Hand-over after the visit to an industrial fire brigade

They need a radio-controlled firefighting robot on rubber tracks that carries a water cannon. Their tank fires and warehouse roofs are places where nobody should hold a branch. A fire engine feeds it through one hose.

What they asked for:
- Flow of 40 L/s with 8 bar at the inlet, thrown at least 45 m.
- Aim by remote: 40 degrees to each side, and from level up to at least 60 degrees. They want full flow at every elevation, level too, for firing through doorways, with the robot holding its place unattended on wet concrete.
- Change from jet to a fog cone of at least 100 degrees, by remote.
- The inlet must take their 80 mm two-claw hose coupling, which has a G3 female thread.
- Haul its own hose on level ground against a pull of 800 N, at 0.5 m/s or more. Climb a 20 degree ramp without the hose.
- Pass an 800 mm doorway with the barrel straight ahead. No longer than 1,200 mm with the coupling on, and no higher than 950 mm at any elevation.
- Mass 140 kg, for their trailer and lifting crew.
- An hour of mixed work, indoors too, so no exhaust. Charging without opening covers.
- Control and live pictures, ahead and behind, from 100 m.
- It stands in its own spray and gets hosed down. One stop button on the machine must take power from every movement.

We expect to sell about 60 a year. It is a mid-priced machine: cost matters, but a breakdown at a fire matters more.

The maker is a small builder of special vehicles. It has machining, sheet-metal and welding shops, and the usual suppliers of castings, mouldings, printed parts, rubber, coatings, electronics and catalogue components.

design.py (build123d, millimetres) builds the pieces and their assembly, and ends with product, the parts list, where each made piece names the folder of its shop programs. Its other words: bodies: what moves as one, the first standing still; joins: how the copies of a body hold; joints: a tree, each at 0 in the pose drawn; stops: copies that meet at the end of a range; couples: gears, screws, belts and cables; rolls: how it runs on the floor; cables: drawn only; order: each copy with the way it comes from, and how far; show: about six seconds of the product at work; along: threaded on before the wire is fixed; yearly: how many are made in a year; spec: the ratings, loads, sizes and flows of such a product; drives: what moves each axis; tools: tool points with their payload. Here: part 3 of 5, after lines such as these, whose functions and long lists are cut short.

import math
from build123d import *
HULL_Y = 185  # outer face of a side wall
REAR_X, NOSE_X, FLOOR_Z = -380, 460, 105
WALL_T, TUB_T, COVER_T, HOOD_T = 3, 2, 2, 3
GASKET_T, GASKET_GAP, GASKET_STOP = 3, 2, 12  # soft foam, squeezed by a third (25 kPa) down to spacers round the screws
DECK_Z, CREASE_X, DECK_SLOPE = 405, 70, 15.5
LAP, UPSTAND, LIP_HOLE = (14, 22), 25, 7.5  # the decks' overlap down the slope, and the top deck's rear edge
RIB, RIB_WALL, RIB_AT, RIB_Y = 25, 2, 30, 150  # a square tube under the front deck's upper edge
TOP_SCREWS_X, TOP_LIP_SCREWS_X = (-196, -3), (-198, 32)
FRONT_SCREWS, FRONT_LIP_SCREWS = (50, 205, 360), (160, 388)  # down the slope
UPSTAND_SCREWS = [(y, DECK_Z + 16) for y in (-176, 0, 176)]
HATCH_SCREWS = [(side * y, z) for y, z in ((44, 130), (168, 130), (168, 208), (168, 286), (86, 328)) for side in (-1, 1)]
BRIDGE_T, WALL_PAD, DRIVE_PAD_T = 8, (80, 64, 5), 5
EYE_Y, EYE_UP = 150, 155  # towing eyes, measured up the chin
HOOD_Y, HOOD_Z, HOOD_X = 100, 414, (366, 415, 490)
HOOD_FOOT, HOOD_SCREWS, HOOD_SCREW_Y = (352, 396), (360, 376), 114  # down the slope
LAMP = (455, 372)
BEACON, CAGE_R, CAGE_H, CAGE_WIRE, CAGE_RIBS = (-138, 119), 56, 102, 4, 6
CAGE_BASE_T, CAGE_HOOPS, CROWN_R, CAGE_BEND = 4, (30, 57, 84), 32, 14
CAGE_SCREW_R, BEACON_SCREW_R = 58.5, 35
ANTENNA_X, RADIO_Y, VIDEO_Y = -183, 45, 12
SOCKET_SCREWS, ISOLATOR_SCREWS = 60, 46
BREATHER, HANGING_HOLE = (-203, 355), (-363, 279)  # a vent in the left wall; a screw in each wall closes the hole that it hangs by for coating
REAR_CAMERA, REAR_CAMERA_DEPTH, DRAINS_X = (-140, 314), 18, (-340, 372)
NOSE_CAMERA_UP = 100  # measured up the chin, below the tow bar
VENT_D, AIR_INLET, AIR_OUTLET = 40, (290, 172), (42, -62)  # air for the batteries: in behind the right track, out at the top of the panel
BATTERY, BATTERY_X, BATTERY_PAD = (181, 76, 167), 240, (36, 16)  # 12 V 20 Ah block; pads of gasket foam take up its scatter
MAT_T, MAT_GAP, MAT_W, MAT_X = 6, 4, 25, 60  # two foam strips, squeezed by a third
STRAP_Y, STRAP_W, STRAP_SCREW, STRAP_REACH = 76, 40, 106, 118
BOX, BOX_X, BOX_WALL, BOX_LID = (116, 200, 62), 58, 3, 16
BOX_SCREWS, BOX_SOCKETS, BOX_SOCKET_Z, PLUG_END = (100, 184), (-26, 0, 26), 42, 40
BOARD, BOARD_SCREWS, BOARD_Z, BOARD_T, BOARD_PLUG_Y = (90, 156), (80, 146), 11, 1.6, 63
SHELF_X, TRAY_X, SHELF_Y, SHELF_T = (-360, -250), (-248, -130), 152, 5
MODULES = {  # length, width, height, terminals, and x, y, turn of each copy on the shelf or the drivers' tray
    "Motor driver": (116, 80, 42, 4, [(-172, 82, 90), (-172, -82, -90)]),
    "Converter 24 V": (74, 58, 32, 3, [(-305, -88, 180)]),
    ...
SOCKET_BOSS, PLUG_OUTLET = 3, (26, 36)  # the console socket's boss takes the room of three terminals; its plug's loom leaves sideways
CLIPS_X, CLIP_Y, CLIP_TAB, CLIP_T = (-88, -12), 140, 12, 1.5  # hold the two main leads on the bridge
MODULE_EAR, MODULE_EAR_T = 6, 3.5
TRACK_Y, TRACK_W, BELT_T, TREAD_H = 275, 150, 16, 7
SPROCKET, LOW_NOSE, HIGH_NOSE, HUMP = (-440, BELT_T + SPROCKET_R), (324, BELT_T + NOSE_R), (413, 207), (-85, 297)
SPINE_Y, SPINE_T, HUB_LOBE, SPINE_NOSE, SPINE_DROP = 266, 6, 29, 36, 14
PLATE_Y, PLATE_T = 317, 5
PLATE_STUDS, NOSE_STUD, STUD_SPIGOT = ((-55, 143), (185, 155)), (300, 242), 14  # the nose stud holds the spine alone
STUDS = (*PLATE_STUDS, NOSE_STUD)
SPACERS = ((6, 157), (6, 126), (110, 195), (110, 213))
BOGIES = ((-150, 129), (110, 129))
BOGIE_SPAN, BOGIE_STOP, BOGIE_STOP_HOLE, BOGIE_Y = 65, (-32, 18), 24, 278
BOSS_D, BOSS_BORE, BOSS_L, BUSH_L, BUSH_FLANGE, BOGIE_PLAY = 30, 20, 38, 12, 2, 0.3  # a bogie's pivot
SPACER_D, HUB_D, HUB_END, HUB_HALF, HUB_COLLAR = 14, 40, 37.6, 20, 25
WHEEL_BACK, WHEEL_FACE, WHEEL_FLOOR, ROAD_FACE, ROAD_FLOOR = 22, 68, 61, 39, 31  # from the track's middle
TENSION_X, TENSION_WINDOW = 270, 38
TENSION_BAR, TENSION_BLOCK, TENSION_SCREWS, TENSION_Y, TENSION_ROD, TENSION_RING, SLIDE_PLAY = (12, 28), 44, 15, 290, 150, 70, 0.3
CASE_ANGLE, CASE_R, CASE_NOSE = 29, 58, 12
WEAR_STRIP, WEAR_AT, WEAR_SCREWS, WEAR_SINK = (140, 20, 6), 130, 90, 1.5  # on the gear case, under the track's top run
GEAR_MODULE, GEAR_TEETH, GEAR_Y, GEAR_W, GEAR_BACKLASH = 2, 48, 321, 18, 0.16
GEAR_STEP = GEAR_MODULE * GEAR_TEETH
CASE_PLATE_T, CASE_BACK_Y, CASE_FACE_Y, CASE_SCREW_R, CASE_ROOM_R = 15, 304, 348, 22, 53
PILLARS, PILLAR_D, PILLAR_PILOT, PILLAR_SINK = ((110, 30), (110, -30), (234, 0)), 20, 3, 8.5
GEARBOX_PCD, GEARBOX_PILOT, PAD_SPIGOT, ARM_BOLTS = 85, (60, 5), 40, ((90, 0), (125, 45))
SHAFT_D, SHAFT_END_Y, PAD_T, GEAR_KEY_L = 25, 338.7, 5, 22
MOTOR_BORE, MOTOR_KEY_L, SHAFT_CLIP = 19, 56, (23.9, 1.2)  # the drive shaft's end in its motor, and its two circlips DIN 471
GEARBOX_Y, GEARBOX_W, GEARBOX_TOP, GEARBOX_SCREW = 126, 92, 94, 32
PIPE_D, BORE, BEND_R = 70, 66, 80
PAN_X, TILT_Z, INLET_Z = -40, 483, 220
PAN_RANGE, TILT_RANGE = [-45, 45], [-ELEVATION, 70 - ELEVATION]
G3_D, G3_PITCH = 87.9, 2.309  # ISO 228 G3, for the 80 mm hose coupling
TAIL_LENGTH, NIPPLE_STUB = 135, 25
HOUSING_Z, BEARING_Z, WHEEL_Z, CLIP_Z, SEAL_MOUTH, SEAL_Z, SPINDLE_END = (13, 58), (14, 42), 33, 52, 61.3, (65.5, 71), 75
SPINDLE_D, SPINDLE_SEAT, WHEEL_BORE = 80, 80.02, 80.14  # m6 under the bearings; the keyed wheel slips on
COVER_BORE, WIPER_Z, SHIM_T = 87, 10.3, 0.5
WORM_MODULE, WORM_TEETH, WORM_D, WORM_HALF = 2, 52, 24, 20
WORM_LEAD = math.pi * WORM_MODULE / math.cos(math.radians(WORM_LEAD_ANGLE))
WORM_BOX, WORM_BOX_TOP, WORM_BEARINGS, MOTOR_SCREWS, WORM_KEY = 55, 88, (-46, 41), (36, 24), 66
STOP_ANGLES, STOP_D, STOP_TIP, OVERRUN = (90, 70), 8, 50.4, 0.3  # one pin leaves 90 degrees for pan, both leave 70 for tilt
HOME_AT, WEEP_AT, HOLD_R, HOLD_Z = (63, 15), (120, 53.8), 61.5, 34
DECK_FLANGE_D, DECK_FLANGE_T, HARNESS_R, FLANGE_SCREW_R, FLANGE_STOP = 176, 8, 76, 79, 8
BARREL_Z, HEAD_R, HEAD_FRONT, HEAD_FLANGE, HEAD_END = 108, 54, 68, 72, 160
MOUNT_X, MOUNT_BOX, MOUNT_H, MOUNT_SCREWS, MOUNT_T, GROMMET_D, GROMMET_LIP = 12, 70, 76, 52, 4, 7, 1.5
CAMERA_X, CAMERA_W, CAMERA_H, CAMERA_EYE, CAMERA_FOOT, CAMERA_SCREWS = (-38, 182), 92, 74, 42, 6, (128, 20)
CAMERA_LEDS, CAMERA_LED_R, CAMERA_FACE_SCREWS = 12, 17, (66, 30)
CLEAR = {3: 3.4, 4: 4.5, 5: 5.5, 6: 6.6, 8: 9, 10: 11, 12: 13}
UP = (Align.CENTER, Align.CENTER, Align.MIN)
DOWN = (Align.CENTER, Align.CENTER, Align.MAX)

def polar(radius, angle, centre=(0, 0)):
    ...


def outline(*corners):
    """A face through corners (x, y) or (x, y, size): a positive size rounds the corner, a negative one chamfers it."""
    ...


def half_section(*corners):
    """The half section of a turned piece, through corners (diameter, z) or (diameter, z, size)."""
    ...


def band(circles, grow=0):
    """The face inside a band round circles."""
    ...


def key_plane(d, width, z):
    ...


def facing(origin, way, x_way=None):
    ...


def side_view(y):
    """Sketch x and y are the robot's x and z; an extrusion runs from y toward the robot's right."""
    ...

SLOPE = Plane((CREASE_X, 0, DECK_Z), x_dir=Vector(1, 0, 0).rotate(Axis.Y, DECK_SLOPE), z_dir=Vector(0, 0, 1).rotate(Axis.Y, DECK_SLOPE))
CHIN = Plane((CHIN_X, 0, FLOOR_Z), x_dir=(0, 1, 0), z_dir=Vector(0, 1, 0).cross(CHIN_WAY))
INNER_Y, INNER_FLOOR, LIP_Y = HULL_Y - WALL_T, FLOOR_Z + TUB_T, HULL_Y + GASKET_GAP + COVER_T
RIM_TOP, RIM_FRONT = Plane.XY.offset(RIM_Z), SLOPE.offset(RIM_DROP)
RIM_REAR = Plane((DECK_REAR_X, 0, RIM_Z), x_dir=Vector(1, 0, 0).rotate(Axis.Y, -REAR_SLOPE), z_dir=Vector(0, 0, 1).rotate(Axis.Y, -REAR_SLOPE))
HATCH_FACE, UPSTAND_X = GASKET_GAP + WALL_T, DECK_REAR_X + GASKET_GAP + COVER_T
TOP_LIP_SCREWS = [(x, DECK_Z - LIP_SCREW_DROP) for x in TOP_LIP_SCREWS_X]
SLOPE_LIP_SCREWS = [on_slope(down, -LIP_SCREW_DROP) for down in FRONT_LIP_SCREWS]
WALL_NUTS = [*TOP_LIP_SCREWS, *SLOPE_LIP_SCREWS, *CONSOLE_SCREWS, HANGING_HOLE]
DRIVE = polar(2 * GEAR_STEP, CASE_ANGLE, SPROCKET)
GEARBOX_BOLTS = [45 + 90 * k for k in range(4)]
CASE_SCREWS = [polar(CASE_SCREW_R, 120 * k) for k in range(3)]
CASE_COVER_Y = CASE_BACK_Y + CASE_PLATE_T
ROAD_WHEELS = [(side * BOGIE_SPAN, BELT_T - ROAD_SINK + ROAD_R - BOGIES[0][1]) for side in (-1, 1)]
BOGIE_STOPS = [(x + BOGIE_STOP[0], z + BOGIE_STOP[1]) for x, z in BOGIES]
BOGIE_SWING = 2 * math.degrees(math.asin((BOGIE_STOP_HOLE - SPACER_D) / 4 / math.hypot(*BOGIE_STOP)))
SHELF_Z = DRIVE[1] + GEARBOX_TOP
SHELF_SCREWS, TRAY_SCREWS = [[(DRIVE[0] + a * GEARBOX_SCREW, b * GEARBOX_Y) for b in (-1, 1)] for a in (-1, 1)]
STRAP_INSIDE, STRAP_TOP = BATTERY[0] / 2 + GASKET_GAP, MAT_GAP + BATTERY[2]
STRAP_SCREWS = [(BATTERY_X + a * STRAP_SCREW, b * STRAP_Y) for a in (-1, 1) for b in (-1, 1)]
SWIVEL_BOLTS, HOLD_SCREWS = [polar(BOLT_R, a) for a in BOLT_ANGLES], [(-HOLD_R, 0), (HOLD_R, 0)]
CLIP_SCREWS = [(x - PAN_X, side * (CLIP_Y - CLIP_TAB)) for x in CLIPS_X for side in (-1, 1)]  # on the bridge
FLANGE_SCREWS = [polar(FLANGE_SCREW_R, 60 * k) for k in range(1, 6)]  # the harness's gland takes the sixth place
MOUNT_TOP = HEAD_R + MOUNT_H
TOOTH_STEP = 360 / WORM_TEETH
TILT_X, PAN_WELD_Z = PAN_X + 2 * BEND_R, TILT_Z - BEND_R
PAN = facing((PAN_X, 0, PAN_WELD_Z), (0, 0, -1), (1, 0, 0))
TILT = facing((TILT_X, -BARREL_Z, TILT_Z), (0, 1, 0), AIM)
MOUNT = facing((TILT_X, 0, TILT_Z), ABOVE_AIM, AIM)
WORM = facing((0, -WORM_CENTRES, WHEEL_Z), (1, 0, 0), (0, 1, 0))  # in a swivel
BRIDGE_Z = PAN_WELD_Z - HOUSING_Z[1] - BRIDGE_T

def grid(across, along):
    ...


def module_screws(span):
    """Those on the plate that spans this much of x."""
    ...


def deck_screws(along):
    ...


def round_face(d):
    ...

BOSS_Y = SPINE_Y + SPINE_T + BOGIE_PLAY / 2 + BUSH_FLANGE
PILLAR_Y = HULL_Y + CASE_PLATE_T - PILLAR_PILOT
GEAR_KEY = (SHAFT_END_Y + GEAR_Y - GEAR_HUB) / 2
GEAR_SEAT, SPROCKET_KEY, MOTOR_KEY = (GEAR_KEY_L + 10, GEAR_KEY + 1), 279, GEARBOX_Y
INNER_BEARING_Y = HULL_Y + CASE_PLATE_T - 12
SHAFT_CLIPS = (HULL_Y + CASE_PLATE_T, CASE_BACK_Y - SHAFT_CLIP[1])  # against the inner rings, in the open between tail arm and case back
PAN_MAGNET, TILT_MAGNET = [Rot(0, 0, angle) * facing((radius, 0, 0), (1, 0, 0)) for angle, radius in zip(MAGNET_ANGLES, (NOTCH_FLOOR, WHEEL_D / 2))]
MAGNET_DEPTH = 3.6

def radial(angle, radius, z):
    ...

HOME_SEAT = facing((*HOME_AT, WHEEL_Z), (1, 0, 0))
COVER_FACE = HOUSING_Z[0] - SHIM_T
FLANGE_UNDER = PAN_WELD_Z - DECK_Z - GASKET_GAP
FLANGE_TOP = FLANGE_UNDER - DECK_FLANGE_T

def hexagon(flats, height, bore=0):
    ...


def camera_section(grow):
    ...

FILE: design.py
def make_camera():  # housing with sunshield, catches and hinge
    rear, front = CAMERA_X
    with BuildPart() as shield:
        extrude(Pos(rear - 2, 0, 0) * camera_section(5), amount=front - rear + 40)
        extrude(Pos(front - 8, 0, 0) * camera_section(2.5), amount=50, mode=Mode.SUBTRACT)
        extrude(Plane.XZ * outline((rear + 16, 26), (front - 14, 26, 6), (front + 30, CAMERA_H + 6), (rear - 2, CAMERA_H + 6, 12), (rear - 2, 58, 20)), amount=CAMERA_W, both=True, mode=Mode.INTERSECT)
    with BuildPart() as camera:
        extrude(Pos(rear, 0, 0) * camera_section(0), amount=front - rear)
        extrude(Plane.XZ * outline((rear + 30, 0, 10), (front - 12, 0, 8), (front, 16, 8), (front, CAMERA_H + 1), (rear, CAMERA_H + 1, 10), (rear, 58, 20)), amount=CAMERA_W, both=True,
                mode=Mode.INTERSECT)
        with Locations(*[((rear + front) / 2, side * CAMERA_W / 2, 19) for side in (-1, 1)]):  # the lid's seam
            Box(front - rear, 2, 1.5, mode=Mode.SUBTRACT)
        add(shield.part)
        with Locations((rear + 18, 0, 42)):  # the sunshield's pivot
            Cylinder(9, CAMERA_W + 16, rotation=(90, 0, 0))
        with Locations(*[(x, CAMERA_W / 2 + 3, 22) for x in (rear + 44, (rear + front) / 2, front - 34)]):
            Box(11, 9, 22)
        with Locations(facing(((rear + front) / 2, -CAMERA_W / 2 - 2, 22), (1, 0, 0))):
            Cylinder(3.5, 150)
        with Locations(facing((front, 0, CAMERA_EYE), (1, 0, 0))):
            Cylinder(24, 5, align=DOWN, mode=Mode.SUBTRACT)
        with Locations(*[facing((front, y, CAMERA_EYE - 3 + z), (1, 0, 0)) for y, z in grid(*CAMERA_FACE_SCREWS)]):  # the front plate's sunk screws
            Cylinder(3.5, 3, align=DOWN, mode=Mode.SUBTRACT)
            with Locations((0, 0, -3)):
                Cone(2.8, 2, 2.2, align=UP)
        with Locations((MOUNT_X, 0)):  # cable boss and foot
            Cylinder(12, CAMERA_FOOT - GROMMET_LIP, align=DOWN)
        with Locations((CAMERA_SCREWS[0] - 10, 0)):
            Box(50, 60, CAMERA_FOOT, align=DOWN)
        with Locations(*[(CAMERA_SCREWS[0], k * CAMERA_SCREWS[1], -CAMERA_FOOT) for k in (-1, 1)]):
            Cylinder(3, 11, align=UP, mode=Mode.SUBTRACT)
    return camera.part


def make_camera_window():
    with BuildPart() as window:
        revolve(half_section((0, 0), (48, 0), (48, 2), (22, 2), (20, 4), (0, 4)), Axis.Z)
        with Locations((0, 0, 2)), PolarLocations(CAMERA_LED_R, CAMERA_LEDS):  # infrared lamps round the lens
            Cone(2.5, 1.5, 1.5, align=UP)
    return window.part


def make_headlamp():
    with BuildPart() as lamp:
        extrude(Plane.YZ.offset(-28) * outline(*[(y, z, 12) for y, z in ((-74, -33), (74, -33), (74, 33), (-74, 33))]), amount=48)
        with Locations(*[(-28, y, 0) for y in range(-56, 57, 14) if y]):
            Box(16, 7, 70, mode=Mode.SUBTRACT)
        extrude(Plane.YZ.offset(16) * lamp_glass(), amount=4, mode=Mode.SUBTRACT)
        Cylinder(9, 2 * (HOOD_Y - HOOD_T), rotation=(90, 0, 0))
        with Locations(*[facing((0, side * (HOOD_Y - HOOD_T), 0), (0, side, 0)) for side in (-1, 1)]):
            Cylinder(3, 13, align=DOWN, mode=Mode.SUBTRACT)
    return lamp.part


def lamp_glass():
    return outline((-68, -27, 8), (68, -27, 8), (68, 27, 8), (-68, 27, 8))


def make_headlamp_lens():
    with BuildPart() as lens:
        extrude(Plane.YZ.offset(16) * lamp_glass(), amount=4)
        with Locations(*[facing((20, y, z), (1, 0, 0)) for y in (-48, -16, 16, 48) for z in (-13, 13)]):
            Cone(11.5, 7, 2, align=UP)
    return lens.part


def make_beacon():
    with BuildPart() as base:
        revolve(half_section((0, 0), (103, 0), (103, 20, -1.5), (0, 20)), Axis.Z)
        with PolarLocations(BEACON_SCREW_R, 3):
            Cylinder(2, 9, align=UP, mode=Mode.SUBTRACT)
    return base.part


def make_beacon_dome():
    ribs = [corner for k in range(6) for corner in ((99 - k, 22 + 9 * k), (96.5 - k, 29 + 9 * k))]
    with BuildPart() as dome:
        revolve(half_section((0, 20), (99, 20), *ribs, (91, 93, 16), (0, 97)), Axis.Z)
    return dome.part


def make_antenna(*steps):
    """A whip on a bulkhead socket M12 x 1.5, from (diameter, top) of its steps."""
    bottoms = [0, *[top for _, top in steps]]
    with BuildPart() as antenna:
        revolve(half_section((0, -12), (12, -12), (12, 0), *[corner for (d, top), z in zip(steps, bottoms) for corner in ((d, z), (d, top))], (0, steps[-1][1])), Axis.Z)
    return antenna.part


def make_panel_unit(face, height, depth):
    """A round instrument or camera with an M22 x 1 barrel."""
    with BuildPart() as unit:
        revolve(half_section((0, -depth), (21, -depth), (22, -depth + 4), (22, 0), (face, 0), (face, height, -1.5), (face - 8, height), (face - 10, height - 2), (0, height - 2)), Axis.Z)
    return unit.part


def make_stop_body():
    with BuildPart() as body:
        revolve(half_section((0, -13), (22, -13), (22, 0), (29.5, 0), (29.5, 11, 1.2), (18, 11), (18, 5), (0, 5)), Axis.Z)
    return body.part


def make_stop_head():
    with BuildPart() as head:
        revolve(half_section((0, 10), (18, 10), (18, 20), (40, 20, 1.5), (40, 39, 9.5), (0, 39)), Axis.Z)
    return head.part


def make_stop_contacts():
    with BuildPart() as contacts:
        with Locations((0, 0, -13)):
            Box(29.5, 29.5, 6, align=DOWN)
            Box(38, 20, 34, align=DOWN)
    return contacts.part


def make_isolator():
    with BuildPart() as switch:
        with BuildSketch(Plane.XY.offset(-COVER_T)):
            RectangleRounded(58, 52, 6)
        extrude(amount=-44)
        revolve(half_section((0, -COVER_T), (33, -COVER_T), (33, 8, -1.5), (0, 8)), Axis.Z)
        extrude(Pos(0, 0, 8) * band([((-10, 0), 5), ((12, 0), 3)]), amount=14)
        with Locations(*[(0, y, -46) for y in (-14, 14)]):
            Cylinder(4, 10, align=DOWN)
        with Locations(*[(x, 0, -COVER_T) for x in (-ISOLATOR_SCREWS / 2, ISOLATOR_SCREWS / 2)]):
            Cylinder(2, 9, align=DOWN, mode=Mode.SUBTRACT)
    return switch.part


def make_charging_socket():  # flange, barrel and spring lid
    with BuildPart() as socket:
        with BuildSketch():
            RectangleRounded(75, 75, 8)
            with Locations(*grid(SOCKET_SCREWS, SOCKET_SCREWS)):
                Circle(CLEAR[4] / 2, mode=Mode.SUBTRACT)
        extrude(amount=5)
        revolve(half_section((0, -28), (44, -28), (44, 0), (60, 0), (58, 28), (66, 28), (66, 38, 5), (0, 41)), Axis.Z)
        with Locations((34, 0, 30)):
            Cylinder(7, 34, rotation=(90, 0, 0))
        extrude(Pos(0, 0, 29) * band([((-40, 0), 8), ((-20, 0), 18)]), amount=5)
    return socket.part


def make_hose_coupling():  # 80 mm two-claw fire coupling on G3
    with BuildPart() as coupling:
        revolve(half_section((G3_D, 0), (100, 0, -1), (100, 26), (106, 34), (106, 64, -1), (84, 64), (84, 58), (BORE, 58), (BORE, 22), (G3_D, 22)), Axis.Z)
        with Locations((47, 0, 64), (-47, 0, 64)):
            Box(8, 26, 7, align=UP)
        with Locations(*[(*polar(51, 60 * k), 4) for k in range(6)]):
            Cylinder(3, 26, align=UP)
    return coupling.part


def make_coupling_ring():
    with BuildPart() as collar:
        revolve(half_section((106, 38), (116, 38, 3), (116, 62, 3), (106, 62)), Axis.Z)
    return collar.part


def make_battery():
    with BuildPart() as battery:
        Box(*BATTERY, align=UP)
        fillet(battery.edges().group_by(Axis.Z)[-1], 3)
        with Locations(*[(side * BATTERY_POST, 0, BATTERY[2]) for side in (-1, 1)]):
            Cylinder(POST_D / 2, POST_H, align=UP)
            with Locations((0, 0, POST_H)):
                Cylinder(2.5, 10, align=DOWN, mode=Mode.SUBTRACT)  # M5
    return battery.part


BATTERY_POST, POST_D, POST_H, FUSE_STUD = 72, 12, 6, (-34, 0, 27)


def make_terminal_boot():
    grip = POST_D - 0.4
    with BuildPart() as boot:
        revolve(half_section((grip, 0), (22, 0), (22, 14, 4), (10, 16), (10, 18), (6.4, 18), (6.4, 14), (18, 12), (18, POST_H - 2), (grip, POST_H - 2)), Axis.Z)
    return boot.part


def make_fuse_holder():  # sits on the battery's plus post and covers it
    with BuildPart() as holder:
        extrude(band([((0, 0), 13), (FUSE_STUD[:2], 13)]), amount=FUSE_STUD[2] - 5)
        Cylinder(POST_D / 2 + 0.5, POST_H, align=UP, mode=Mode.SUBTRACT)
        with Locations((0, 0, FUSE_STUD[2] - 5)):
            CounterBoreHole(CLEAR[5] / 2, 5.5, FUSE_STUD[2] - 5 - POST_H - 4)
        with Locations(FUSE_STUD):
            Cylinder(7, 5, align=DOWN)
    return holder.part


def terminal_at(name, k):
    """Terminal k on top of a module, in its own frame."""
    length, _, height, count, _ = MODULES[name]
    return ((k + 0.5) / count - 0.5) * length, 0, height + 5


def make_module(name, first=0):  # a cased unit with two ears, cooling ribs and a row of terminals
    length, width, height, count, _ = MODULES[name]
    with BuildPart() as module:
        Box(length, width, height, align=UP)
        with BuildSketch():
            RectangleRounded(length + 4 * MODULE_EAR, min(width, 24), 4)
            with GridLocations(length + 2 * MODULE_EAR, 0, 2, 1):
                Circle(CLEAR[4] / 2, mode=Mode.SUBTRACT)
        extrude(amount=MODULE_EAR_T)
        for y in range(14, int(width / 2) - 2, 7):
            with Locations((0, y, height), (0, -y, height)):
                Box(length, 3.5, 8, align=DOWN, mode=Mode.SUBTRACT)
        with Locations(*[terminal_at(name, k) for k in range(first, count)]):
            Box(11, 14, 5, align=DOWN)
    return module.part


SOCKET_MOUTH = Pos(*terminal_at("Console socket", SOCKET_BOSS // 2)) * Pos(0, 0, -5)


def make_console_socket():  # its contacts, which the battery feeds, are sunk out of a finger's reach
    with BuildPart() as socket:
        add(make_module("Console socket", SOCKET_BOSS))
        with Locations(SOCKET_MOUTH):
            add(Solid.revolve(half_section((0, 0), (28, 0), (28, 14, -0.8), (0, 14)), 360, Axis.Z))
        extrude(SOCKET_MOUTH * Pos(0, 0, 14) * (round_face(22.4) - Pos(6, 0) * socket_key()), amount=-10, mode=Mode.SUBTRACT)
    return socket.part

def make_console_plug():  # in the frame of its socket's boss; its coupling nut is drawn as one with it
    out, height = PLUG_OUTLET
    with BuildPart() as plug:
        revolve(half_section((0, 4), (22.2, 4, -0.5), (22.2, 14), (28, 14), (28, 4), (34, 4, -0.8), (34, 20, -1.5), (26, 20), (26, height + 13, 5), (0, height + 13)), Axis.Z)
        with Locations(facing((0, 0, height), (-1, 0, 0))):
            Cylinder(9, out, align=UP)
        extrude(Pos(6, 0, 4) * offset(socket_key(), 0.1, kind=Kind.INTERSECTION), amount=10, mode=Mode.SUBTRACT)
    return plug.part


def make_control_box():  # die-cast case with corner bosses
    with BuildPart() as box:
        with BuildSketch():
            RectangleRounded(*BOX[:2], 8)
        extrude(amount=BOX[2])
        with BuildSketch(Plane.XY.offset(BOX_WALL)):
            Rectangle(BOX[0] - 2 * BOX_WALL, BOX[1] - 4 * BOX_WALL)
            with Locations(*grid(*BOX_SCREWS)):
                RectangleRounded(14, 14, 5, mode=Mode.SUBTRACT)
        extrude(amount=BOX[2], mode=Mode.SUBTRACT)
        with Locations(*[(x, y, BOARD_Z) for x, y in grid(*BOARD_SCREWS)]):
            Cylinder(3.5, BOARD_Z - 1, align=DOWN)
            Cylinder(1.5, 7, align=DOWN, mode=Mode.SUBTRACT)
        with Locations(*grid(*BOX_SCREWS)):
            Cylinder(2.5, 12, align=UP, mode=Mode.SUBTRACT)
            with Locations((0, 0, BOX[2])):
                Cylinder(2, 12, align=DOWN, mode=Mode.SUBTRACT)
        with Locations(*[(x, 0, BOX_SOCKET_Z) for x in BOX_SOCKETS]):
            Cylinder(8, BOX[1], rotation=(90, 0, 0), mode=Mode.SUBTRACT)
    return box.part


def make_control_box_lid():
    with BuildPart() as lid:
        with BuildSketch():
            RectangleRounded(*BOX[:2], 8)
            with Locations(*grid(*BOX_SCREWS)):
                Circle(CLEAR[4] / 2, mode=Mode.SUBTRACT)
        extrude(amount=BOX_LID)
        Box(BOX[0] - 2 * BOX_WALL, BOX_SCREWS[1] - 16, BOX_LID - BOX_WALL, align=UP, mode=Mode.SUBTRACT)
    return lid.part


def socket_key():
    return outline((3.5, -1), (6, -1), (6, 1), (3.5, 1))


def make_box_socket():
    with BuildPart() as socket:
        add(hexagon(19, 4))
        revolve(half_section((0, -8), (16, -8, -0.6), (16, 4), (14, 4), (14, 14, -0.6), (0, 14)), Axis.Z)
        extrude(Pos(0, 0, 14) * (round_face(10.4) - socket_key()), amount=-8, mode=Mode.SUBTRACT)
    return socket.part


def make_cable_plug():  # in its socket's frame; its coupling nut is drawn as one with it
    with BuildPart() as plug:
        revolve(half_section((0, 6), (10.2, 6, -0.5), (10.2, 14), (14, 14), (14, 6), (18.5, 6, -0.6), (18.5, 19, -1), (16, 19), (16, PLUG_END - 8), (12, PLUG_END), (0, PLUG_END)), Axis.Z)
        extrude(Pos(0, 0, 6) * offset(socket_key(), 0.1, kind=Kind.INTERSECTION), amount=8, mode=Mode.SUBTRACT)
    return plug.part


def make_terminal_strip():
    with BuildPart() as strip:
        Box(20, 52, 13, align=UP)
        with Locations((0, 0, 13)):
            CounterBoreHole(CLEAR[3] / 2, 3.2, 9)
            with GridLocations(11, 8, 2, 6):
                Cylinder(1.6, 3, align=DOWN, mode=Mode.SUBTRACT)
    return strip.part


# ---------------------------------------------------------------- Where each copy sits, in the order of assembly

PLACES, BODIES, JOINS, JOINTS, COUPLES, STOPS, DRIVES = {}, {"hull": []}, [], [], [], [], []
FLIP, HERE = Rot(180, 0, 0), Location()


def xyz(vector):
    return [round(c, 3) for c in Vector(vector)]


def spot(frame, *local):
    return xyz((frame * Pos(*local)).position)


def way(frame, *local):
    return xyz((frame * Pos(*local)).position - frame.position)


def copy(name, place, body="hull"):
    PLACES.setdefault(name, []).append(place)
    label = f"{name}-{len(PLACES[name])}"
    BODIES.setdefault(body, []).append(label)
    return label


def join(kind, piece, *others):
    JOINS.extend([piece, other, kind] for other in others)


def hinge(name, on, frame, axis=(0, 1, 0), **more):
    JOINTS.append({"name": name, "type": "hinge", "on": on, "moves": name, "at": spot(frame, 0, 0, 0), "axis": list(axis), **more})
    return name


class Steps(list):
    """A run of assembly steps. A piece comes in along its own z axis, from -z if its travel is negative."""

    def put(self, labels, direction=None, travel=0, then=(), **more):
        if then:
            more["path"] = [xyz(Vector(direction) * travel), *then]
        elif direction and self:
            more.update({"from": [c * math.copysign(1, travel) for c in direction], "travel": abs(travel)})
        self.append({"put": labels, **more})

    def one(self, name, place, travel=0, body="hull", along=(0, 0, 1), **more):
        return self.unit(place, travel, (name, body), along=along, **more)[0]

    def many(self, name, places, travel, body="hull", then=()):
        by_way = {}
        for place in places:
            by_way.setdefault(tuple(way(place, 0, 0, 1)), []).append(copy(name, place, body))
        for direction, labels in by_way.items():
            self.put(labels, direction, travel, then)
        return [label for labels in by_way.values() for label in labels]

    def unit(self, place, travel, *parts, along=(0, 0, 1), **more):
        """The parts of one bought unit, each (name, body) or (name, body, place)."""
        labels = [copy(name, own[0] if own else place, body) for name, body, *own in parts]
        self.put(labels, way(place, *along) if travel else None, travel, **more)
        return labels

    def bearing(self, number, place, travel, inner_body, outer_body, shaft=None, housing=None, **more):
        rings = self.unit(place, travel, (f"Bearing {number} inner ring", inner_body), (f"Bearing {number} outer ring", outer_body), **more)
        JOINS.extend([ring, seat, "press"] for ring, seat in zip(rings, (shaft, housing)) if seat)
        return rings

    def o_ring(self, spigot, place, travel, body="hull", size="70x3"):
        join("press", self.one(f"O-ring {size}", place, travel, body), spigot)

    def clinch(self, sheet, places, d=6, then=()):
        join("press", sheet, *self.many(f"Clinch nut M{d}", places, 6, then=then))

    def group(self, name, steps, direction=None, travel=0, **more):
        self.append({"group": name, "steps": list(steps)})
        self.put(["@" + name], direction, travel, **more)


def out(side, place, y, turn=0):
    """A frame at (x, z) and y from the centre line, its z axis outward and its x axis turned up by turn."""
    return facing((place[0], side * y, place[1]), (0, side, 0), (polar(1, turn)[0], 0, polar(1, turn)[1]))


def plate_at(side, y, thickness):
    return side_view(y + thickness if side > 0 else -y).location


def key_at(shaft, d, width, z):
    return shaft * key_plane(d, width, z).location


SIDES = {"left": 1, "right": -1}
ORDER, OUT_OF_HULL = Steps(), [0, 0, 320]
BACK, FORWARD, ABOVE, LEFT = (-1, 0, 0), (1, 0, 0), (0, 0, 1), (0, 1, 0)


def under_deck(x, y):
    return Pos(x, y, DECK_Z - COVER_T) * FLIP


def under_floor(x, y):
    return Pos(x, y, FLOOR_Z) * FLIP


def rim_screws(above):
    """The places of the top deck's screws and of the front deck's, at a height above the rim."""
    return [[face.location * Pos(x, y, above) for x, y in deck_screws(along)] for face, along in ((RIM_TOP, TOP_SCREWS_X), (RIM_FRONT, FRONT_SCREWS))]


def by_front(x):
    """The way out of the hull by its front opening."""
    return [[BATTERY_X - x, 0, 0], OUT_OF_HULL]


def bolt_inside(places, then):
    ORDER.many("Washer M10", [place * FLIP for place in places], 55, then=then)
    ORDER.many("Hex bolt M10x30", [place * FLIP * Pos(0, 0, 2) for place in places], 55, then=then)


def weld_hull():
    tub = ORDER.one("Tub", HERE)
    tow_bar = ORDER.one("Tow bar", CHIN.location * Pos(0, EYE_UP, -TUB_T) * FLIP, 30)
    ORDER.clinch(tub, [facing((REAR_X + TUB_T, y, z), FORWARD) for y, z in HATCH_SCREWS])
    bridge, steps = ORDER.one("Bridge", Pos(PAN_X, 0, BRIDGE_Z), 60), Steps()
    rim = steps.one("Rim", HERE)
    steps.clinch(rim, [place * FLIP for places in rim_screws(-WALL_T) for place in places])
    ORDER.group("rim", steps, ABOVE, 120)
    join("weld", tub, tow_bar, rim)
    for name, side in SIDES.items():
        steps = Steps()
        wall = steps.one(f"{name.title()} wall", HERE)
        pad = steps.one("Drive pad", plate_at(side, INNER_Y - DRIVE_PAD_T, DRIVE_PAD_T), side * 10)
        join("weld", wall, pad, *steps.many("Wall pad", [out(side, at, INNER_Y) * FLIP for at in STUDS], 10))
        steps.clinch(wall, [out(side, at, INNER_Y) * FLIP for at in WALL_NUTS])
        ORDER.group(f"{name} wall", steps, LEFT, side * 60)
        join("weld", wall, tub, bridge, tow_bar, rim)
        join("weld", pad, tub)
    join("snap", tub, *ORDER.many("Drain valve", [under_floor(x, 0) for x in DRAINS_X], 10))
    ORDER.many("Button screw M6x10", [out(side, HANGING_HOLE, HULL_Y) for side in SIDES.values()], 16)
    ORDER.one("Breather", out(1, BREATHER, HULL_Y), 15)
    ORDER.one("Lock nut M12", out(1, BREATHER, INNER_Y) * FLIP, 35, then=[[50, 0, 0], OUT_OF_HULL])
    ORDER.one("Vent plug", out(-1, AIR_INLET, HULL_Y), 18)
    ORDER.many("Lock nut M40", [out(-1, AIR_INLET, INNER_Y) * FLIP], 35, then=by_front(AIR_INLET[0]))
    for side in SIDES.values():
        eye, away = CHIN.location * Pos(side * EYE_Y, EYE_UP) * Rot(0, 0, 90), [[0, -side * 30, 0], OUT_OF_HULL]
        ORDER.one("Towing eye", eye, 30)
        ORDER.many("Nyloc nut M12", [eye * Pos(0, 0, -TUB_T - WALL_T) * FLIP], 20, then=away)
        ORDER.many("Frame stud", [out(side, at, HULL_Y) for at in STUDS], 20)
        for at in STUDS:
            bolt_inside([out(side, at, INNER_Y - WALL_PAD[2])], by_front(at[0]))


def fit_drive(name, side):
    """The gear motor inside the hull, the sprocket, and the three gears between them. Gives the sprocket's copy.

    To change a motor, its shaft is drawn out sideways and its six screws are undone; it then slides back through the hatch, past the inlet pipe.
    """
    def case(y, along=0):
        return out(side, SPROCKET, y, CASE_ANGLE) * Pos(along, 0)

    def drive(y):
        return case(y, 2 * GEAR_STEP)

    def wear_strip(steps, y, toward):
        edge = case(y) * facing((WEAR_AT, -side * CASE_R, CASE_PLATE_T / 2), (0, -side, 0), (side * toward, 0, 0))
        steps.one("Wear strip", edge, 10)
        steps.many("Countersunk screw M4x12", [edge * Pos(k * WEAR_SCREWS / 2, 0, WEAR_STRIP[2] - WEAR_SINK) for k in (-1, 1)], 18)

    sprocket, idler, shaft = [hinge(f"{name} {part}", "hull", case(TRACK_Y, k * GEAR_STEP)) for k, part in enumerate(("sprocket", "idler", "drive shaft"))]
    bolts = [Pos(*polar(GEARBOX_PCD / 2, a)) for a in GEARBOX_BOLTS]
    steps, pillars = Steps(), [Pos(*at) for at in PILLARS]
    arm = steps.one("Tail arm", case(HULL_Y))
    rings = steps.bearing("6005", case(INNER_BEARING_Y), 20, sprocket, "hull", housing=arm)
    steps.bearing("6005", drive(INNER_BEARING_Y), 20, shaft, "hull", housing=arm)
    aside = Steps()
    join("press", rings[0], aside.one("Sprocket shaft", case(0), body=sprocket))  # on the bench, with the anvil under the inner ring
    aside.one("Key 8x7x40", key_at(case(0), SHAFT_D, 8, SPROCKET_KEY), 10, sprocket)
    wheel = aside.one("Sprocket", case(0), -120, sprocket)
    aside.one("Sprocket drum", case(0), -80, sprocket)
    steps.group(f"{name} sprocket", aside, LEFT, side * 30)
    join("snap", arm, steps.one("Arm plug", case(HULL_Y) * FLIP, 12))
    steps.many("Case pillar", [case(PILLAR_Y) * at for at in pillars], 20)
    steps.many("Cap screw M8x20", [case(HULL_Y + PILLAR_SINK) * at * FLIP for at in pillars], 35)
    wear_strip(steps, HULL_Y, 1)
    ORDER.group(f"{name} tail arm", steps, LEFT, side * 20)
    steps, face = Steps(), GEARBOX_Y + GEARBOX_W / 2
    pad = steps.one("Seal pad", drive(face))
    join("press", steps.one("Shaft seal", drive(face - GEARBOX_PILOT[1] + 0.5), -12), pad)
    ORDER.group(f"{name} seal", steps, LEFT, -side * 40, then=[[-20, 0, 0], OUT_OF_HULL])
    bolt_inside([case(INNER_Y - DRIVE_PAD_T) * Pos(along, -side * across) for along, across in ARM_BOLTS], [[20, 0, 0], OUT_OF_HULL])
    motor = ORDER.unit(side_view(side * GEARBOX_Y).location * Pos(*DRIVE), 0, ("Track motor", "hull"), ("Track motor output", shaft, drive(GEARBOX_Y)),
                       path=[[0, -side * 18, 0], [0, 0, -1], [-520, 0, 0]])
    ORDER.many("Cap screw M8x40", [drive(HULL_Y + CASE_PLATE_T) * bolt for bolt in bolts], 50)
    steps = Steps()
    steps.one("Drive shaft", drive(0), body=shaft)
    steps.one(f"Key 6x6x{MOTOR_KEY_L}", key_at(drive(0), MOTOR_BORE, 6, MOTOR_KEY), 10, shaft)
    for y in SHAFT_CLIPS:
        steps.one("Circlip 25", drive(y), SHAFT_END_Y - y + 5, shaft)
    ORDER.group(f"{name} shaft", steps, LEFT, side * 130)

    steps = Steps()
    back = steps.one("Case back", case(CASE_BACK_Y))
    steps.bearing("6005", case(CASE_BACK_Y), -20, sprocket, "hull", housing=back)
    steps.bearing("6005", drive(CASE_BACK_Y), -20, shaft, "hull", housing=back)
    wear_strip(steps, CASE_BACK_Y, -1)
    ORDER.group(f"{name} case back", steps, LEFT, side * 50)
    ORDER.many("Cap screw M8x20", [case(CASE_COVER_Y - PILLAR_SINK) * at for at in pillars], 35)
    gears = []
    for frame, body in ((case, sprocket), (drive, shaft)):
        ORDER.put([copy("Key 8x7x22", key_at(frame(0) * Rot(0, 0, turn), SHAFT_D, 8, GEAR_KEY), body) for turn in (0, 180)], LEFT, side * 30)
        gears.append(ORDER.one("Drive gear", frame(GEAR_Y), 30, body))
        ORDER.one("Gear washer", frame(GEAR_Y + GEAR_W), 10, body)
        ORDER.one("Button screw M8x16", frame(GEAR_Y + GEAR_W + 1.5), 22, body)
    steps = Steps()
    middle = steps.one("Idler gear", case(GEAR_Y, GEAR_STEP) * Rot(0, 0, 180 / GEAR_TEETH), body=idler)
    steps.bearing("6812", case(GEAR_Y + 4, GEAR_STEP), 20, "hull", idler, housing=middle)
    steps.one("Idler post", case(CASE_COVER_Y, GEAR_STEP), -30)
    steps.one("Circlip 60", case(GEAR_Y + 14, GEAR_STEP), 15)
    ORDER.group(f"{name} idler", steps, LEFT, side * 35)
    cover = ORDER.one("Case cover", case(CASE_COVER_Y), 35)
    ORDER.many("Button screw M6x40", [case(CASE_FACE_Y, GEAR_STEP) * Pos(*at) for at in CASE_SCREWS], 45)
    join("snap", cover, *ORDER.many("Case plug", [case(CASE_FACE_Y), drive(CASE_FACE_Y)], 12))

    COUPLES.append({"follows": idler, "drive": sprocket, "ratio": -1, "between": [middle, gears[0]]})
    COUPLES.append({"follows": shaft, "drive": idler, "ratio": -1, "between": [gears[1], middle]})
    DRIVES.append({"joint": sprocket, "by": motor, "rated": 42, "peak": 90, "speed": 450, "brake": True})
    return wheel


def fit_wheel(steps, name, on, frame, disc, floor, slides=False):
    """A hub in its plate, with a live axle and a disc on each side. Gives the wheel's joint and the two discs."""
    wheel, seat = hinge(name, on, frame), HUB_HALF - 9
    hub = steps.one("Wheel hub", frame, -45, on)
    rings = steps.bearing("6002", frame * Pos(0, 0, seat), 15, wheel, on, housing=hub)
    steps.one(*(("Tension ring", frame) if slides else ("Hub nut", frame * Pos(0, 0, SPINE_T - 9))), 30, on)
    shaft = steps.one("Long axle" if floor == WHEEL_FLOOR else "Short axle", frame, -floor - 25, wheel)
    steps.bearing("6002", frame * FLIP * Pos(0, 0, seat), floor, wheel, on, shaft, hub)
    join("press", rings[0], shaft)
    discs = steps.many(disc, [frame, frame * FLIP], floor, wheel)
    steps.many("Wheel screw", [end * Pos(0, 0, floor) for end in (frame, frame * FLIP)], 25, wheel)
    return wheel, discs


def fit_frame(name, side):
    """The spine with its wheels and bogies, and the red plate. Gives each wheel's joint and discs."""
    steps, outer = Steps(), SPINE_Y + SPINE_T
    steps.one("Spine", plate_at(side, SPINE_Y, SPINE_T))
    wheels = [fit_wheel(steps, f"{name} {part}", "hull", out(side, at, TRACK_Y), disc, WHEEL_FLOOR, at == HIGH_NOSE)
              for part, at, disc in (("low nose", LOW_NOSE, "Nose wheel"), ("high nose", HIGH_NOSE, "Nose wheel"), ("hump", HUMP, "Hump roller"))]
    block, rod = out(side, (TENSION_X, HIGH_NOSE[1]), outer), facing((TENSION_X, side * TENSION_Y, HIGH_NOSE[1]), BACK, LEFT)
    steps.one("Tension block", block, 20)
    steps.many("Cap screw M6x20", [block * Pos(0, k * TENSION_SCREWS, -SPINE_T) * FLIP for k in (-1, 1)], 25)
    steps.one("Nut M8", rod * FLIP * Pos(0, 0, TENSION_BAR[0] / 2), side * 20, along=FORWARD)
    steps.one(f"Stud M8x{TENSION_ROD}", rod * Pos(0, 0, TENSION_X - HIGH_NOSE[0] + HUB_END / 2 + TENSION_ROD), TENSION_ROD)
    steps.one("Nut M8", rod * Pos(0, 0, TENSION_BAR[0] / 2), 30)
    for part, at, stop in zip(("rear", "front"), BOGIES, BOGIE_STOPS):
        bogie, aside = hinge(f"{name} {part} bogie", "hull", out(side, at, BOGIE_Y), range=[-BOGIE_SWING, BOGIE_SWING]), Steps()
        arm = aside.one("Bogie arm", plate_at(side, BOGIE_Y, SPINE_T) * Pos(*at), body=bogie)
        pivot = out(side, at, BOSS_Y)
        boss = aside.one("Bogie boss", pivot, 20, bogie)
        join("weld", boss, arm)
        join("press", boss, *aside.many("Bogie bush", [pivot, pivot * Pos(0, 0, BOSS_L) * FLIP], -15, bogie))
        steps.group(bogie, aside, LEFT, side * 30)
        steps.one("Bogie pin", out(side, at, outer), 50)
        steps.one("Cap screw M8x20", out(side, at, SPINE_Y) * FLIP, 25)
        post = steps.one("Plate spacer", out(side, stop, outer), 30)
        STOPS.extend({"joint": bogie, "at": end, "between": [arm, post]} for end in (-BOGIE_SWING, BOGIE_SWING))
        for k, (x, z) in enumerate(ROAD_WHEELS, 1):
            wheels.append(fit_wheel(steps, f"{name} {part} road wheel {k}", bogie, out(side, (at[0] + x, at[1] + z), TRACK_Y) * FLIP, "Road wheel", ROAD_FLOOR))
    steps.many("Plate spacer", [out(side, at, outer) for at in SPACERS], 20)
    steps.many("Button screw M6x16", [out(side, at, SPINE_Y) * FLIP for at in (*SPACERS, *BOGIE_STOPS)], 20)
    ORDER.group(f"{name} frame", steps, LEFT, side * 160)
    ORDER.one("Washer M10", out(side, NOSE_STUD, outer), 30)
    ORDER.one("Hex bolt M10x30", out(side, NOSE_STUD, outer + 2), 40)
    ORDER.many("Frame sleeve", [out(side, at, outer) for at in PLATE_STUDS], 20)
    plate, face = ORDER.one("Side plate", plate_at(side, PLATE_Y, PLATE_T), -side * 40), PLATE_Y + PLATE_T
    ORDER.many("Button screw M6x16", [out(side, at, face) for at in (*SPACERS, *BOGIES, BOGIE_STOPS[1])], 20)
    for at, cap in zip(PLATE_STUDS, ("Small cap", "Large cap")):
        ORDER.one(cap, out(side, at, face), 15)
    ORDER.many("Countersunk screw M10x80", [out(side, at, face + 7) for at in PLATE_STUDS], 90)
    join("snap", plate, ORDER.one("Tension plug", out(side, (TENSION_X, HIGH_NOSE[1]), face), 12))
    return wheels


TAIL = facing((REAR_X, 0, INLET_Z), BACK, LEFT)
COUPLING = TAIL * Pos(0, 0, HATCH_FACE + TAIL_LENGTH)


def fit_inlet():
    steps = Steps()
    nipple = steps.one("Tail nipple", TAIL)
    tube = steps.one("Inlet tube", TAIL * Pos(0, 0, -NIPPLE_STUB) * FLIP, 20)
    elbow = steps.one("Elbow", facing((PAN_X - BEND_R, 0, INLET_Z), FORWARD, ABOVE), 20)
    join("weld", tube, nipple, elbow)
    join("weld", steps.one("Inlet socket", PAN, -20), elbow)
    steps.o_ring(nipple, TAIL * Pos(0, 0, HATCH_FACE + 37), 15)
    ORDER.group("inlet", steps, path=[[0, 0, -12], [-100, 0, 0], [0, 0, -20], [-320, 0, 0]])


def fit_hatch():
    join("glue", "Tub-1", ORDER.one("Hatch gasket", Plane.YZ.offset(REAR_X - GASKET_T).location, -60))
    ORDER.many("Gasket spacer", [facing((REAR_X, y, z), BACK) for y, z in HATCH_SCREWS], 10)
    ORDER.one("Sealing ring", TAIL, 60)
    ORDER.one("Hatch", Plane.YZ.offset(REAR_X - HATCH_FACE).location, -60)
    ORDER.many("Button screw M6x12", [facing((REAR_X - HATCH_FACE, y, z), BACK) for y, z in HATCH_SCREWS], 16)
    ORDER.one("Tail fitting", TAIL * Pos(0, 0, HATCH_FACE), 55)
    ORDER.unit(COUPLING, 30, ("Hose coupling", "hull"), ("Coupling ring", "hull"))


CONTROL_BOX = Pos(BOX_X, 0, INNER_FLOOR)
BATTERY_Z = INNER_FLOOR + COVER_T + MAT_GAP
PAD_Z = BATTERY_Z + 14
BATTERY_Y = [(k - 1.5) * BATTERY[1] for k in range(4)]


def box_socket(k, side):
    return CONTROL_BOX * facing((BOX_SOCKETS[k], side * BOX[1] / 2, BOX_SOCKET_Z), (0, side, 0), ABOVE)


def battery_post(k, end):
    return Pos(BATTERY_X + end * BATTERY_POST, BATTERY_Y[k], BATTERY_Z + BATTERY[2])


SOCKET_PLACES = [box_socket(k, side) for k in range(len(BOX_SOCKETS)) for side in SIDES.values()]
PLUS_POST = (3, -1)


def module_at(name, k=0):
    x, y, turn = MODULES[name][4][k]
    return Pos(x, y, SHELF_Z + SHELF_T) * Rot(0, 0, turn)


NOSE_CAMERA = CHIN.location * Pos(0, NOSE_CAMERA_UP)


def fit_shelf():
    top = SHELF_Z + SHELF_T
    for camera in (facing((REAR_X, *REAR_CAMERA), BACK), NOSE_CAMERA):
        ORDER.one("Hull camera", camera, 35)
        ORDER.many("Panel nut M22", [camera * Pos(0, 0, -TUB_T) * FLIP], 28, then=[OUT_OF_HULL])
    for plate, span, screws, back in (("Driver tray", TRAY_X, TRAY_SCREWS, [[SHELF_X[0] - TRAY_X[0] - 1, 0, 0]]), ("Shelf", SHELF_X, SHELF_SCREWS, [])):
        steps = Steps()
        steps.one(plate, Pos(0, 0, SHELF_Z))
        for name, (*_, spots) in MODULES.items():
            steps.many(name, [module_at(name, k) for k, (x, *_) in enumerate(spots) if span[0] < x < span[1]], 60)
        steps.many("Cap screw M4x8", [Pos(x, y, top + MODULE_EAR_T) for x, y in module_screws(span)], 60)
        ORDER.group(plate.lower(), steps, ABOVE, 2, then=[*back, OUT_OF_HULL])
        ORDER.many("Cap screw M6x16", [Pos(x, y, top) for x, y in screws], 20)
    clips = [Pos(PAN_X + x, y, BRIDGE_Z + BRIDGE_T) * Rot(0, 0, 0 if y > 0 else 180) for x, y in CLIP_SCREWS]
    ORDER.many("Cable clip", clips, 80)
    ORDER.many("Cap screw M4x8", [clip * Pos(0, 0, CLIP_T) for clip in clips], 80)


def fit_tray():
    tray = ORDER.one("Battery tray", Pos(BATTERY_X, 0, INNER_FLOOR), 300)
    join("glue", tray, *ORDER.many("Battery mat", [Pos(BATTERY_X + k * MAT_X, 0, INNER_FLOOR + COVER_T) for k in (-1, 1)], 300))
    pads = [facing((BATTERY_X + k * MAT_X, side * (2 * BATTERY[1] + GASKET_GAP), PAD_Z), (0, -side, 0), FORWARD) for k in (-1, 1) for side in SIDES.values()]
    join("glue", tray, *ORDER.many("Battery pad", pads, 10, then=[OUT_OF_HULL]))


def fit_front_bay():
    """The control box and the batteries go in and out by the front deck's opening, with the monitor's pipe in place."""
    steps = Steps()
    steps.one("Control box", CONTROL_BOX)
    steps.one("Control board", CONTROL_BOX * Pos(0, 0, BOARD_Z), 60)
    steps.many("Cap screw M3x8", [CONTROL_BOX * Pos(x, y, BOARD_Z + BOARD_T) for x, y in grid(*BOARD_SCREWS)], 55)
    steps.many("Box socket", SOCKET_PLACES, 15)
    steps.one("Control box lid", CONTROL_BOX * Pos(0, 0, BOX[2]), 20)
    steps.many("Cap screw M4x25", [CONTROL_BOX * Pos(x, y, BOX[2] + BOX_LID) for x, y in grid(*BOX_SCREWS)], 30)
    ORDER.group("control box", steps, path=[[0, 0, 12], [205, 0, 0], OUT_OF_HULL])
    ORDER.many("Button screw M5x12", [under_floor(BOX_X + x, y) for x, y in grid(*BOX_SCREWS)], 16)
    ORDER.many("Cable plug", SOCKET_PLACES, 10, then=by_front(BOX_X))
    for y in BATTERY_Y:
        ORDER.one("Battery", Pos(BATTERY_X, y, BATTERY_Z), path=[[0, 0, 26], [45, 0, 0], OUT_OF_HULL])
    for name, side in list(SIDES.items())[::-1]:
        steps, foot = Steps(), Pos(BATTERY_X, side * STRAP_Y, INNER_FLOOR + COVER_T)
        strap = steps.one("Battery strap", foot)
        steps.clinch(strap, [foot * Pos(k * STRAP_SCREW, 0, COVER_T) for k in (-1, 1)])
        join("glue", strap, *steps.many("Battery pad", [facing((BATTERY_X + k * STRAP_INSIDE, side * STRAP_Y, PAD_Z), (-k, 0, 0), LEFT) for k in (-1, 1)], 10))
        ORDER.group(f"{name} strap", steps, path=[[0, 0, 12], [0, -side * STRAP_Y, 0], [0, 0, 190], [400, 0, 0]])
    ORDER.many("Button screw M6x12", [under_floor(x, y) for x, y in STRAP_SCREWS], 16)
    for k in range(len(BATTERY_Y)):
        join("press", f"Battery-{k + 1}", *ORDER.many("Terminal boot", [battery_post(k, end) for end in (-1, 1) if (k, end) != PLUS_POST], 120))
    ORDER.one("Fuse holder", battery_post(*PLUS_POST), 130)
    ORDER.one("Button screw M5x12", battery_post(*PLUS_POST) * Pos(0, 0, POST_H + 4), 120)


HEADLAMP = Pos(LAMP[0], 0, LAMP[1])
LAMP_GLAND = SLOPE.location * Pos(HOOD_FOOT[0] - 20, 0, -COVER_T)


def fit_gaskets():
    join("glue", "Rim-1", *[ORDER.one(f"{name} gasket", face.location, 20) for name, face in (("Front", RIM_FRONT), ("Top", RIM_TOP), ("Console", RIM_REAR))])
    for places in rim_screws(0):
        ORDER.many("Gasket spacer", places, 10)
    for name, side in SIDES.items():
        join("glue", f"{name.title()} wall-1", *ORDER.many("Lip pad", [out(side, at, HULL_Y) for at in (*TOP_LIP_SCREWS, *SLOPE_LIP_SCREWS)], 10))


def fit_front_deck():
    steps = Steps()
    feet = [SLOPE.location * Pos(down, side * HOOD_SCREW_Y, -COVER_T) for down in HOOD_SCREWS for side in SIDES.values()]
    deck = steps.one("Front deck", HERE)
    join("weld", deck, steps.one("Deck rib", SLOPE.location * facing((RIB_AT + RIB / 2, 0, -2 * COVER_T - RIB / 2), LEFT, FORWARD), 40, along=(0, 1, 0)))
    steps.clinch(deck, [foot * Pos(0, 0, -COVER_T) * FLIP for foot in feet])
    steps.one("Gland M12", LAMP_GLAND, 15)
    steps.one("Lock nut M12", LAMP_GLAND * Pos(0, 0, -COVER_T) * FLIP, 12)
    steps.one("Lamp hood", HERE, 60)
    steps.many("Button screw M6x10", [foot * Pos(0, 0, HOOD_T) for foot in feet], 16)
    steps.unit(HEADLAMP, 80, ("Headlamp", "hull"), ("Headlamp lens", "hull"), along=FORWARD)
    steps.many("Button screw M6x12", [out(side, LAMP, HOOD_Y) for side in SIDES.values()], 16)
    ORDER.group("front deck", steps, path=[xyz(SLOPE.x_dir * (LAP[1] - LAP[0] + 1)), xyz(SLOPE.z_dir * 14), xyz(SLOPE.x_dir * 120), [0, 0, 80]])  # slides under the top deck's lap
    ORDER.many("Button screw M6x12", rim_screws(GASKET_GAP + COVER_T)[1], 20)
    for side in SIDES.values():
        for name, at in zip(("Button screw M6x12", "Hex bolt M6x12"), SLOPE_LIP_SCREWS):
            ORDER.one(name, out(side, at, LIP_Y), 16)


HARNESS_GLAND = PAN * Pos(HARNESS_R, 0, FLANGE_TOP) * FLIP


def fit_top_deck():
    steps, cage, middle = Steps(), Steps(), Pos(*BEACON, DECK_Z)
    deck = steps.one("Top deck", HERE)
    steps.clinch(deck, [under_deck(PAN_X + x, y) for x, y in FLANGE_SCREWS], 4)
    join("glue", deck, steps.one("Beacon gasket", middle, 10), *steps.many("Lip pad", [facing((UPSTAND_X - COVER_T, y, z), BACK) for y, z in UPSTAND_SCREWS], 10))
    for name, y in (("Radio antenna", RADIO_Y), ("Video antenna", VIDEO_Y)):
        steps.one(name, Pos(ANTENNA_X, y, DECK_Z), 20)
        steps.one("Lock nut M12", under_deck(ANTENNA_X, y), 15)
    steps.unit(middle * Pos(0, 0, GASKET_GAP), 20, ("Beacon", "hull"), ("Beacon dome", "hull"))
    steps.many("Button screw M4x10", [under_deck(*polar(BEACON_SCREW_R, 120 * k, BEACON)) for k in range(3)], 14)
    base, foot = cage.one("Cage base", middle), middle * Pos(0, 0, CAGE_BASE_T)
    ribs = cage.many("Cage rib", [foot * Rot(0, 0, 360 * k / CAGE_RIBS) for k in range(CAGE_RIBS)], 20)
    rings = [cage.one("Cage hoop", foot * Pos(0, 0, z), CAGE_H) for z in CAGE_HOOPS] + [cage.one("Cage crown", foot * Pos(0, 0, CAGE_H + CAGE_WIRE), 20)]
    for piece in (base, *rings):
        join("weld", piece, *ribs)
    steps.group("cage", cage, ABOVE, 120)
    steps.many("Button screw M4x6", [under_deck(*polar(CAGE_SCREW_R, 30 + 120 * k, BEACON)) for k in range(3)], 10)
    ORDER.group("top deck", steps, ABOVE, 60)
    ORDER.many("Button screw M6x12", rim_screws(GASKET_GAP + COVER_T)[0], 20)
    ORDER.many("Button screw M6x12", [out(side, at, LIP_Y) for side in SIDES.values() for at in TOP_LIP_SCREWS], 16)


def fit_spindle(steps, frame, spindle, inner, outer, magnet):
    """Bearings, wheel and seals on a spindle: inner is the spindle's body, outer the housing's. Gives the wheel.

    The two bearings stand face to face, and the shim under the cover sets them. At 8 bar the water's 4.1 kN of thrust and the recoil load them with 4.6 kN at most, of a static rating of 14.
    """
    steps.bearing("71816", frame * Pos(0, 0, BEARING_Z[0]), 70, inner, outer, spindle)
    steps.one("Key 6x6x14", key_at(frame, SPINDLE_D, 6, WHEEL_Z), 10, inner)
    middle = frame * Pos(0, 0, WHEEL_Z)
    wheel = steps.one("Worm wheel", middle, 60, inner)
    join("glue", wheel, steps.one("Magnet", middle * magnet * Pos(0, 0, -MAGNET_DEPTH), 25, inner))
    steps.bearing("71816", frame * Pos(0, 0, BEARING_Z[1]), 40, inner, outer, spindle)
    steps.one("Circlip 80", frame * Pos(0, 0, CLIP_Z), 30, inner)
    for z in SEAL_Z:
        steps.o_ring(spindle, frame * Pos(0, 0, z), 20, inner)
    return wheel


def fit_housing(steps, name, frame, outer, lengths, travel):
    """A housing with its stop pins, its home switch and the worm's far bearing. A short pin only closes its hole. Gives the pins."""
    aside, shaft = Steps(), frame * WORM
    housing = aside.one("Swivel housing", frame, body=outer)
    pins = [aside.one(f"Dowel 8x{length}", frame * radial(angle, STOP_TIP + 16 - length, WHEEL_Z), 20, outer) for angle, length in zip(STOP_ANGLES, lengths)]
    join("press", housing, *pins)
    aside.one("Home switch", frame * HOME_SEAT, 15, outer)
    aside.bearing("6002", shaft * Pos(0, 0, WORM_BEARINGS[0]), 110, hinge(f"{name} worm", outer, shaft, way(shaft, 0, 0, 1)), outer)
    steps.group(f"{name} housing", aside, way(frame, 0, 0, 1), travel)
    return pins


def fit_worm(steps, name, frame, outer, wheel, motor, rated, peak, speed, then=()):
    """The worm's near bearing is pressed on by its inner ring, on the bench, and the two are screwed into the wheel together."""
    aside, shaft, worm = Steps(), frame * WORM, f"{name} worm"
    screw = aside.one("Worm", shaft, body=worm)
    aside.bearing("6002", shaft * Pos(0, 0, WORM_BEARINGS[1]), 45, worm, outer, screw)
    steps.group(worm, aside, way(shaft, 0, 0, 1), 110, then=then, lead=WORM_LEAD, at=spot(shaft, 0, 0, 0))
    steps.one("Key 4x4x16", key_at(shaft, 12, 4, WORM_KEY), 8, worm, then=then)
    parts = steps.unit(frame, 35, (motor, outer), (f"{motor} output", worm, shaft * Pos(0, 0, WORM_BOX + 0.5)), along=FORWARD, then=then)
    steps.many("Cap screw M5x45", [shaft * Pos(x, y, WORM_BOX + 36) for x, y in grid(*MOTOR_SCREWS)], 50, outer, then)
    COUPLES.append({"follows": worm, "drive": name, "ratio": -WORM_TEETH if outer == name else WORM_TEETH, "between": [screw, wheel]})
    DRIVES.append({"joint": name, "by": parts, "rated": rated, "peak": peak, "speed": speed, "brake": True})


U_BEND = Pos(PAN_X, -BARREL_Z, TILT_Z)
TILT_SPINDLE = TILT * Rot(0, 0, -TOOTH_STEP)  # welded on so, its wheel meets the pins at level and at 70 degrees

def fit_monitor():
    """The pan housing stays in the hull. With its motor and worm drawn out forward and the flange's screws undone, the monitor lifts out, and the top deck is free."""
    hinge("pan", "hull", PAN, ABOVE, range=PAN_RANGE)
    hinge("tilt", "pan", TILT, (0, -1, 0), range=TILT_RANGE)
    pan_pin, _ = fit_housing(ORDER, "pan", PAN, "hull", (16, 10), -80)
    ORDER.many("Cap screw M4x40", [PAN * Pos(x, y, HOLD_Z) * FLIP for x, y in HOLD_SCREWS], 70)
    fit_top_deck()
    ORDER.many("Flange spacer", [Pos(PAN_X + x, y, DECK_Z) for x, y in FLANGE_SCREWS], 10)
    steps = Steps()
    riser = [steps.one("Spindle", PAN, body="pan"),
             steps.one("Elbow", facing((PAN_X, 0, PAN_WELD_Z), ABOVE, (0, -1, 0)), 20, "pan"),
             steps.one("Riser tube", facing((PAN_X, -BEND_R, TILT_Z), (0, -1, 0)), 20, "pan"),
             steps.one("Elbow", U_BEND * facing((0, 0, 0), (0, -1, 0), FORWARD), 20, "pan"),
             steps.one("Elbow", U_BEND * facing((BEND_R, -BEND_R, 0), FORWARD, LEFT), 20, "pan"),
             steps.one("Spindle", TILT_SPINDLE, 20, "pan")]
    for piece, following in zip(riser, riser[1:]):
        join("weld", piece, following)
    for spindle, frame in ((riser[0], PAN), (riser[-1], TILT)):
        steps.o_ring(spindle, frame * Pos(0, 0, WIPER_Z), 70, "pan", "83x2")
    steps.one("Tilt cover", TILT, 80, "tilt")
    steps.one("Bearing shim", TILT * Pos(0, 0, COVER_FACE), 80, "tilt")
    tilt_wheel = fit_spindle(steps, TILT_SPINDLE, riser[-1], "pan", "tilt", TILT_MAGNET)
    tilt_pins = fit_housing(steps, "tilt", TILT, "tilt", (16, 16), 70)
    # 4 N m at 3.1 A, through 52:1 at 44%, and the H-bridge's limit is 3.3 A. Starting at 31% it gives 64 N m, against 20 of weight and 25 of the seals' drag.
    fit_worm(steps, "tilt", TILT, "tilt", tilt_wheel, "Tilt motor", 90, 96, 10)
    flange = steps.one("Deck flange", PAN, 90)
    join("glue", flange, steps.one("Flange gasket", PAN * Pos(0, 0, FLANGE_UNDER), 90))
    steps.one("Gland M16", HARNESS_GLAND, 15)
    steps.one("Bearing shim", PAN * Pos(0, 0, COVER_FACE), 80)
    pan_wheel = fit_spindle(steps, PAN, riser[0], "pan", "hull", PAN_MAGNET)
    ORDER.group("monitor", steps, ABOVE, 200)
    ORDER.many("Cap screw M6x80", [PAN * Pos(x, y, FLANGE_TOP + 6.5) * FLIP for x, y in SWIVEL_BOLTS], 85)
    ORDER.many("Button screw M4x16", [PAN * Pos(x, y, FLANGE_TOP) * FLIP for x, y in FLANGE_SCREWS], 20)
    fit_worm(ORDER, "pan", PAN, "hull", pan_wheel, "Aiming motor", 45, 72, 24, [[200, 0, 0], OUT_OF_HULL])  # 2 N m at 3.1 A, and the limit is 4.9 A
    STOPS.extend({"joint": "pan", "at": end, "between": [pan_wheel, pan_pin]} for end in PAN_RANGE)
    STOPS.extend({"joint": "tilt", "at": end, "between": [pin, tilt_wheel]} for end, pin in zip(TILT_RANGE, tilt_pins))


JUNCTION = MOUNT * Pos(MOUNT_X, 0, HEAD_R)
CAMERA = MOUNT * Pos(0, 0, MOUNT_TOP + MOUNT_T + CAMERA_FOOT)
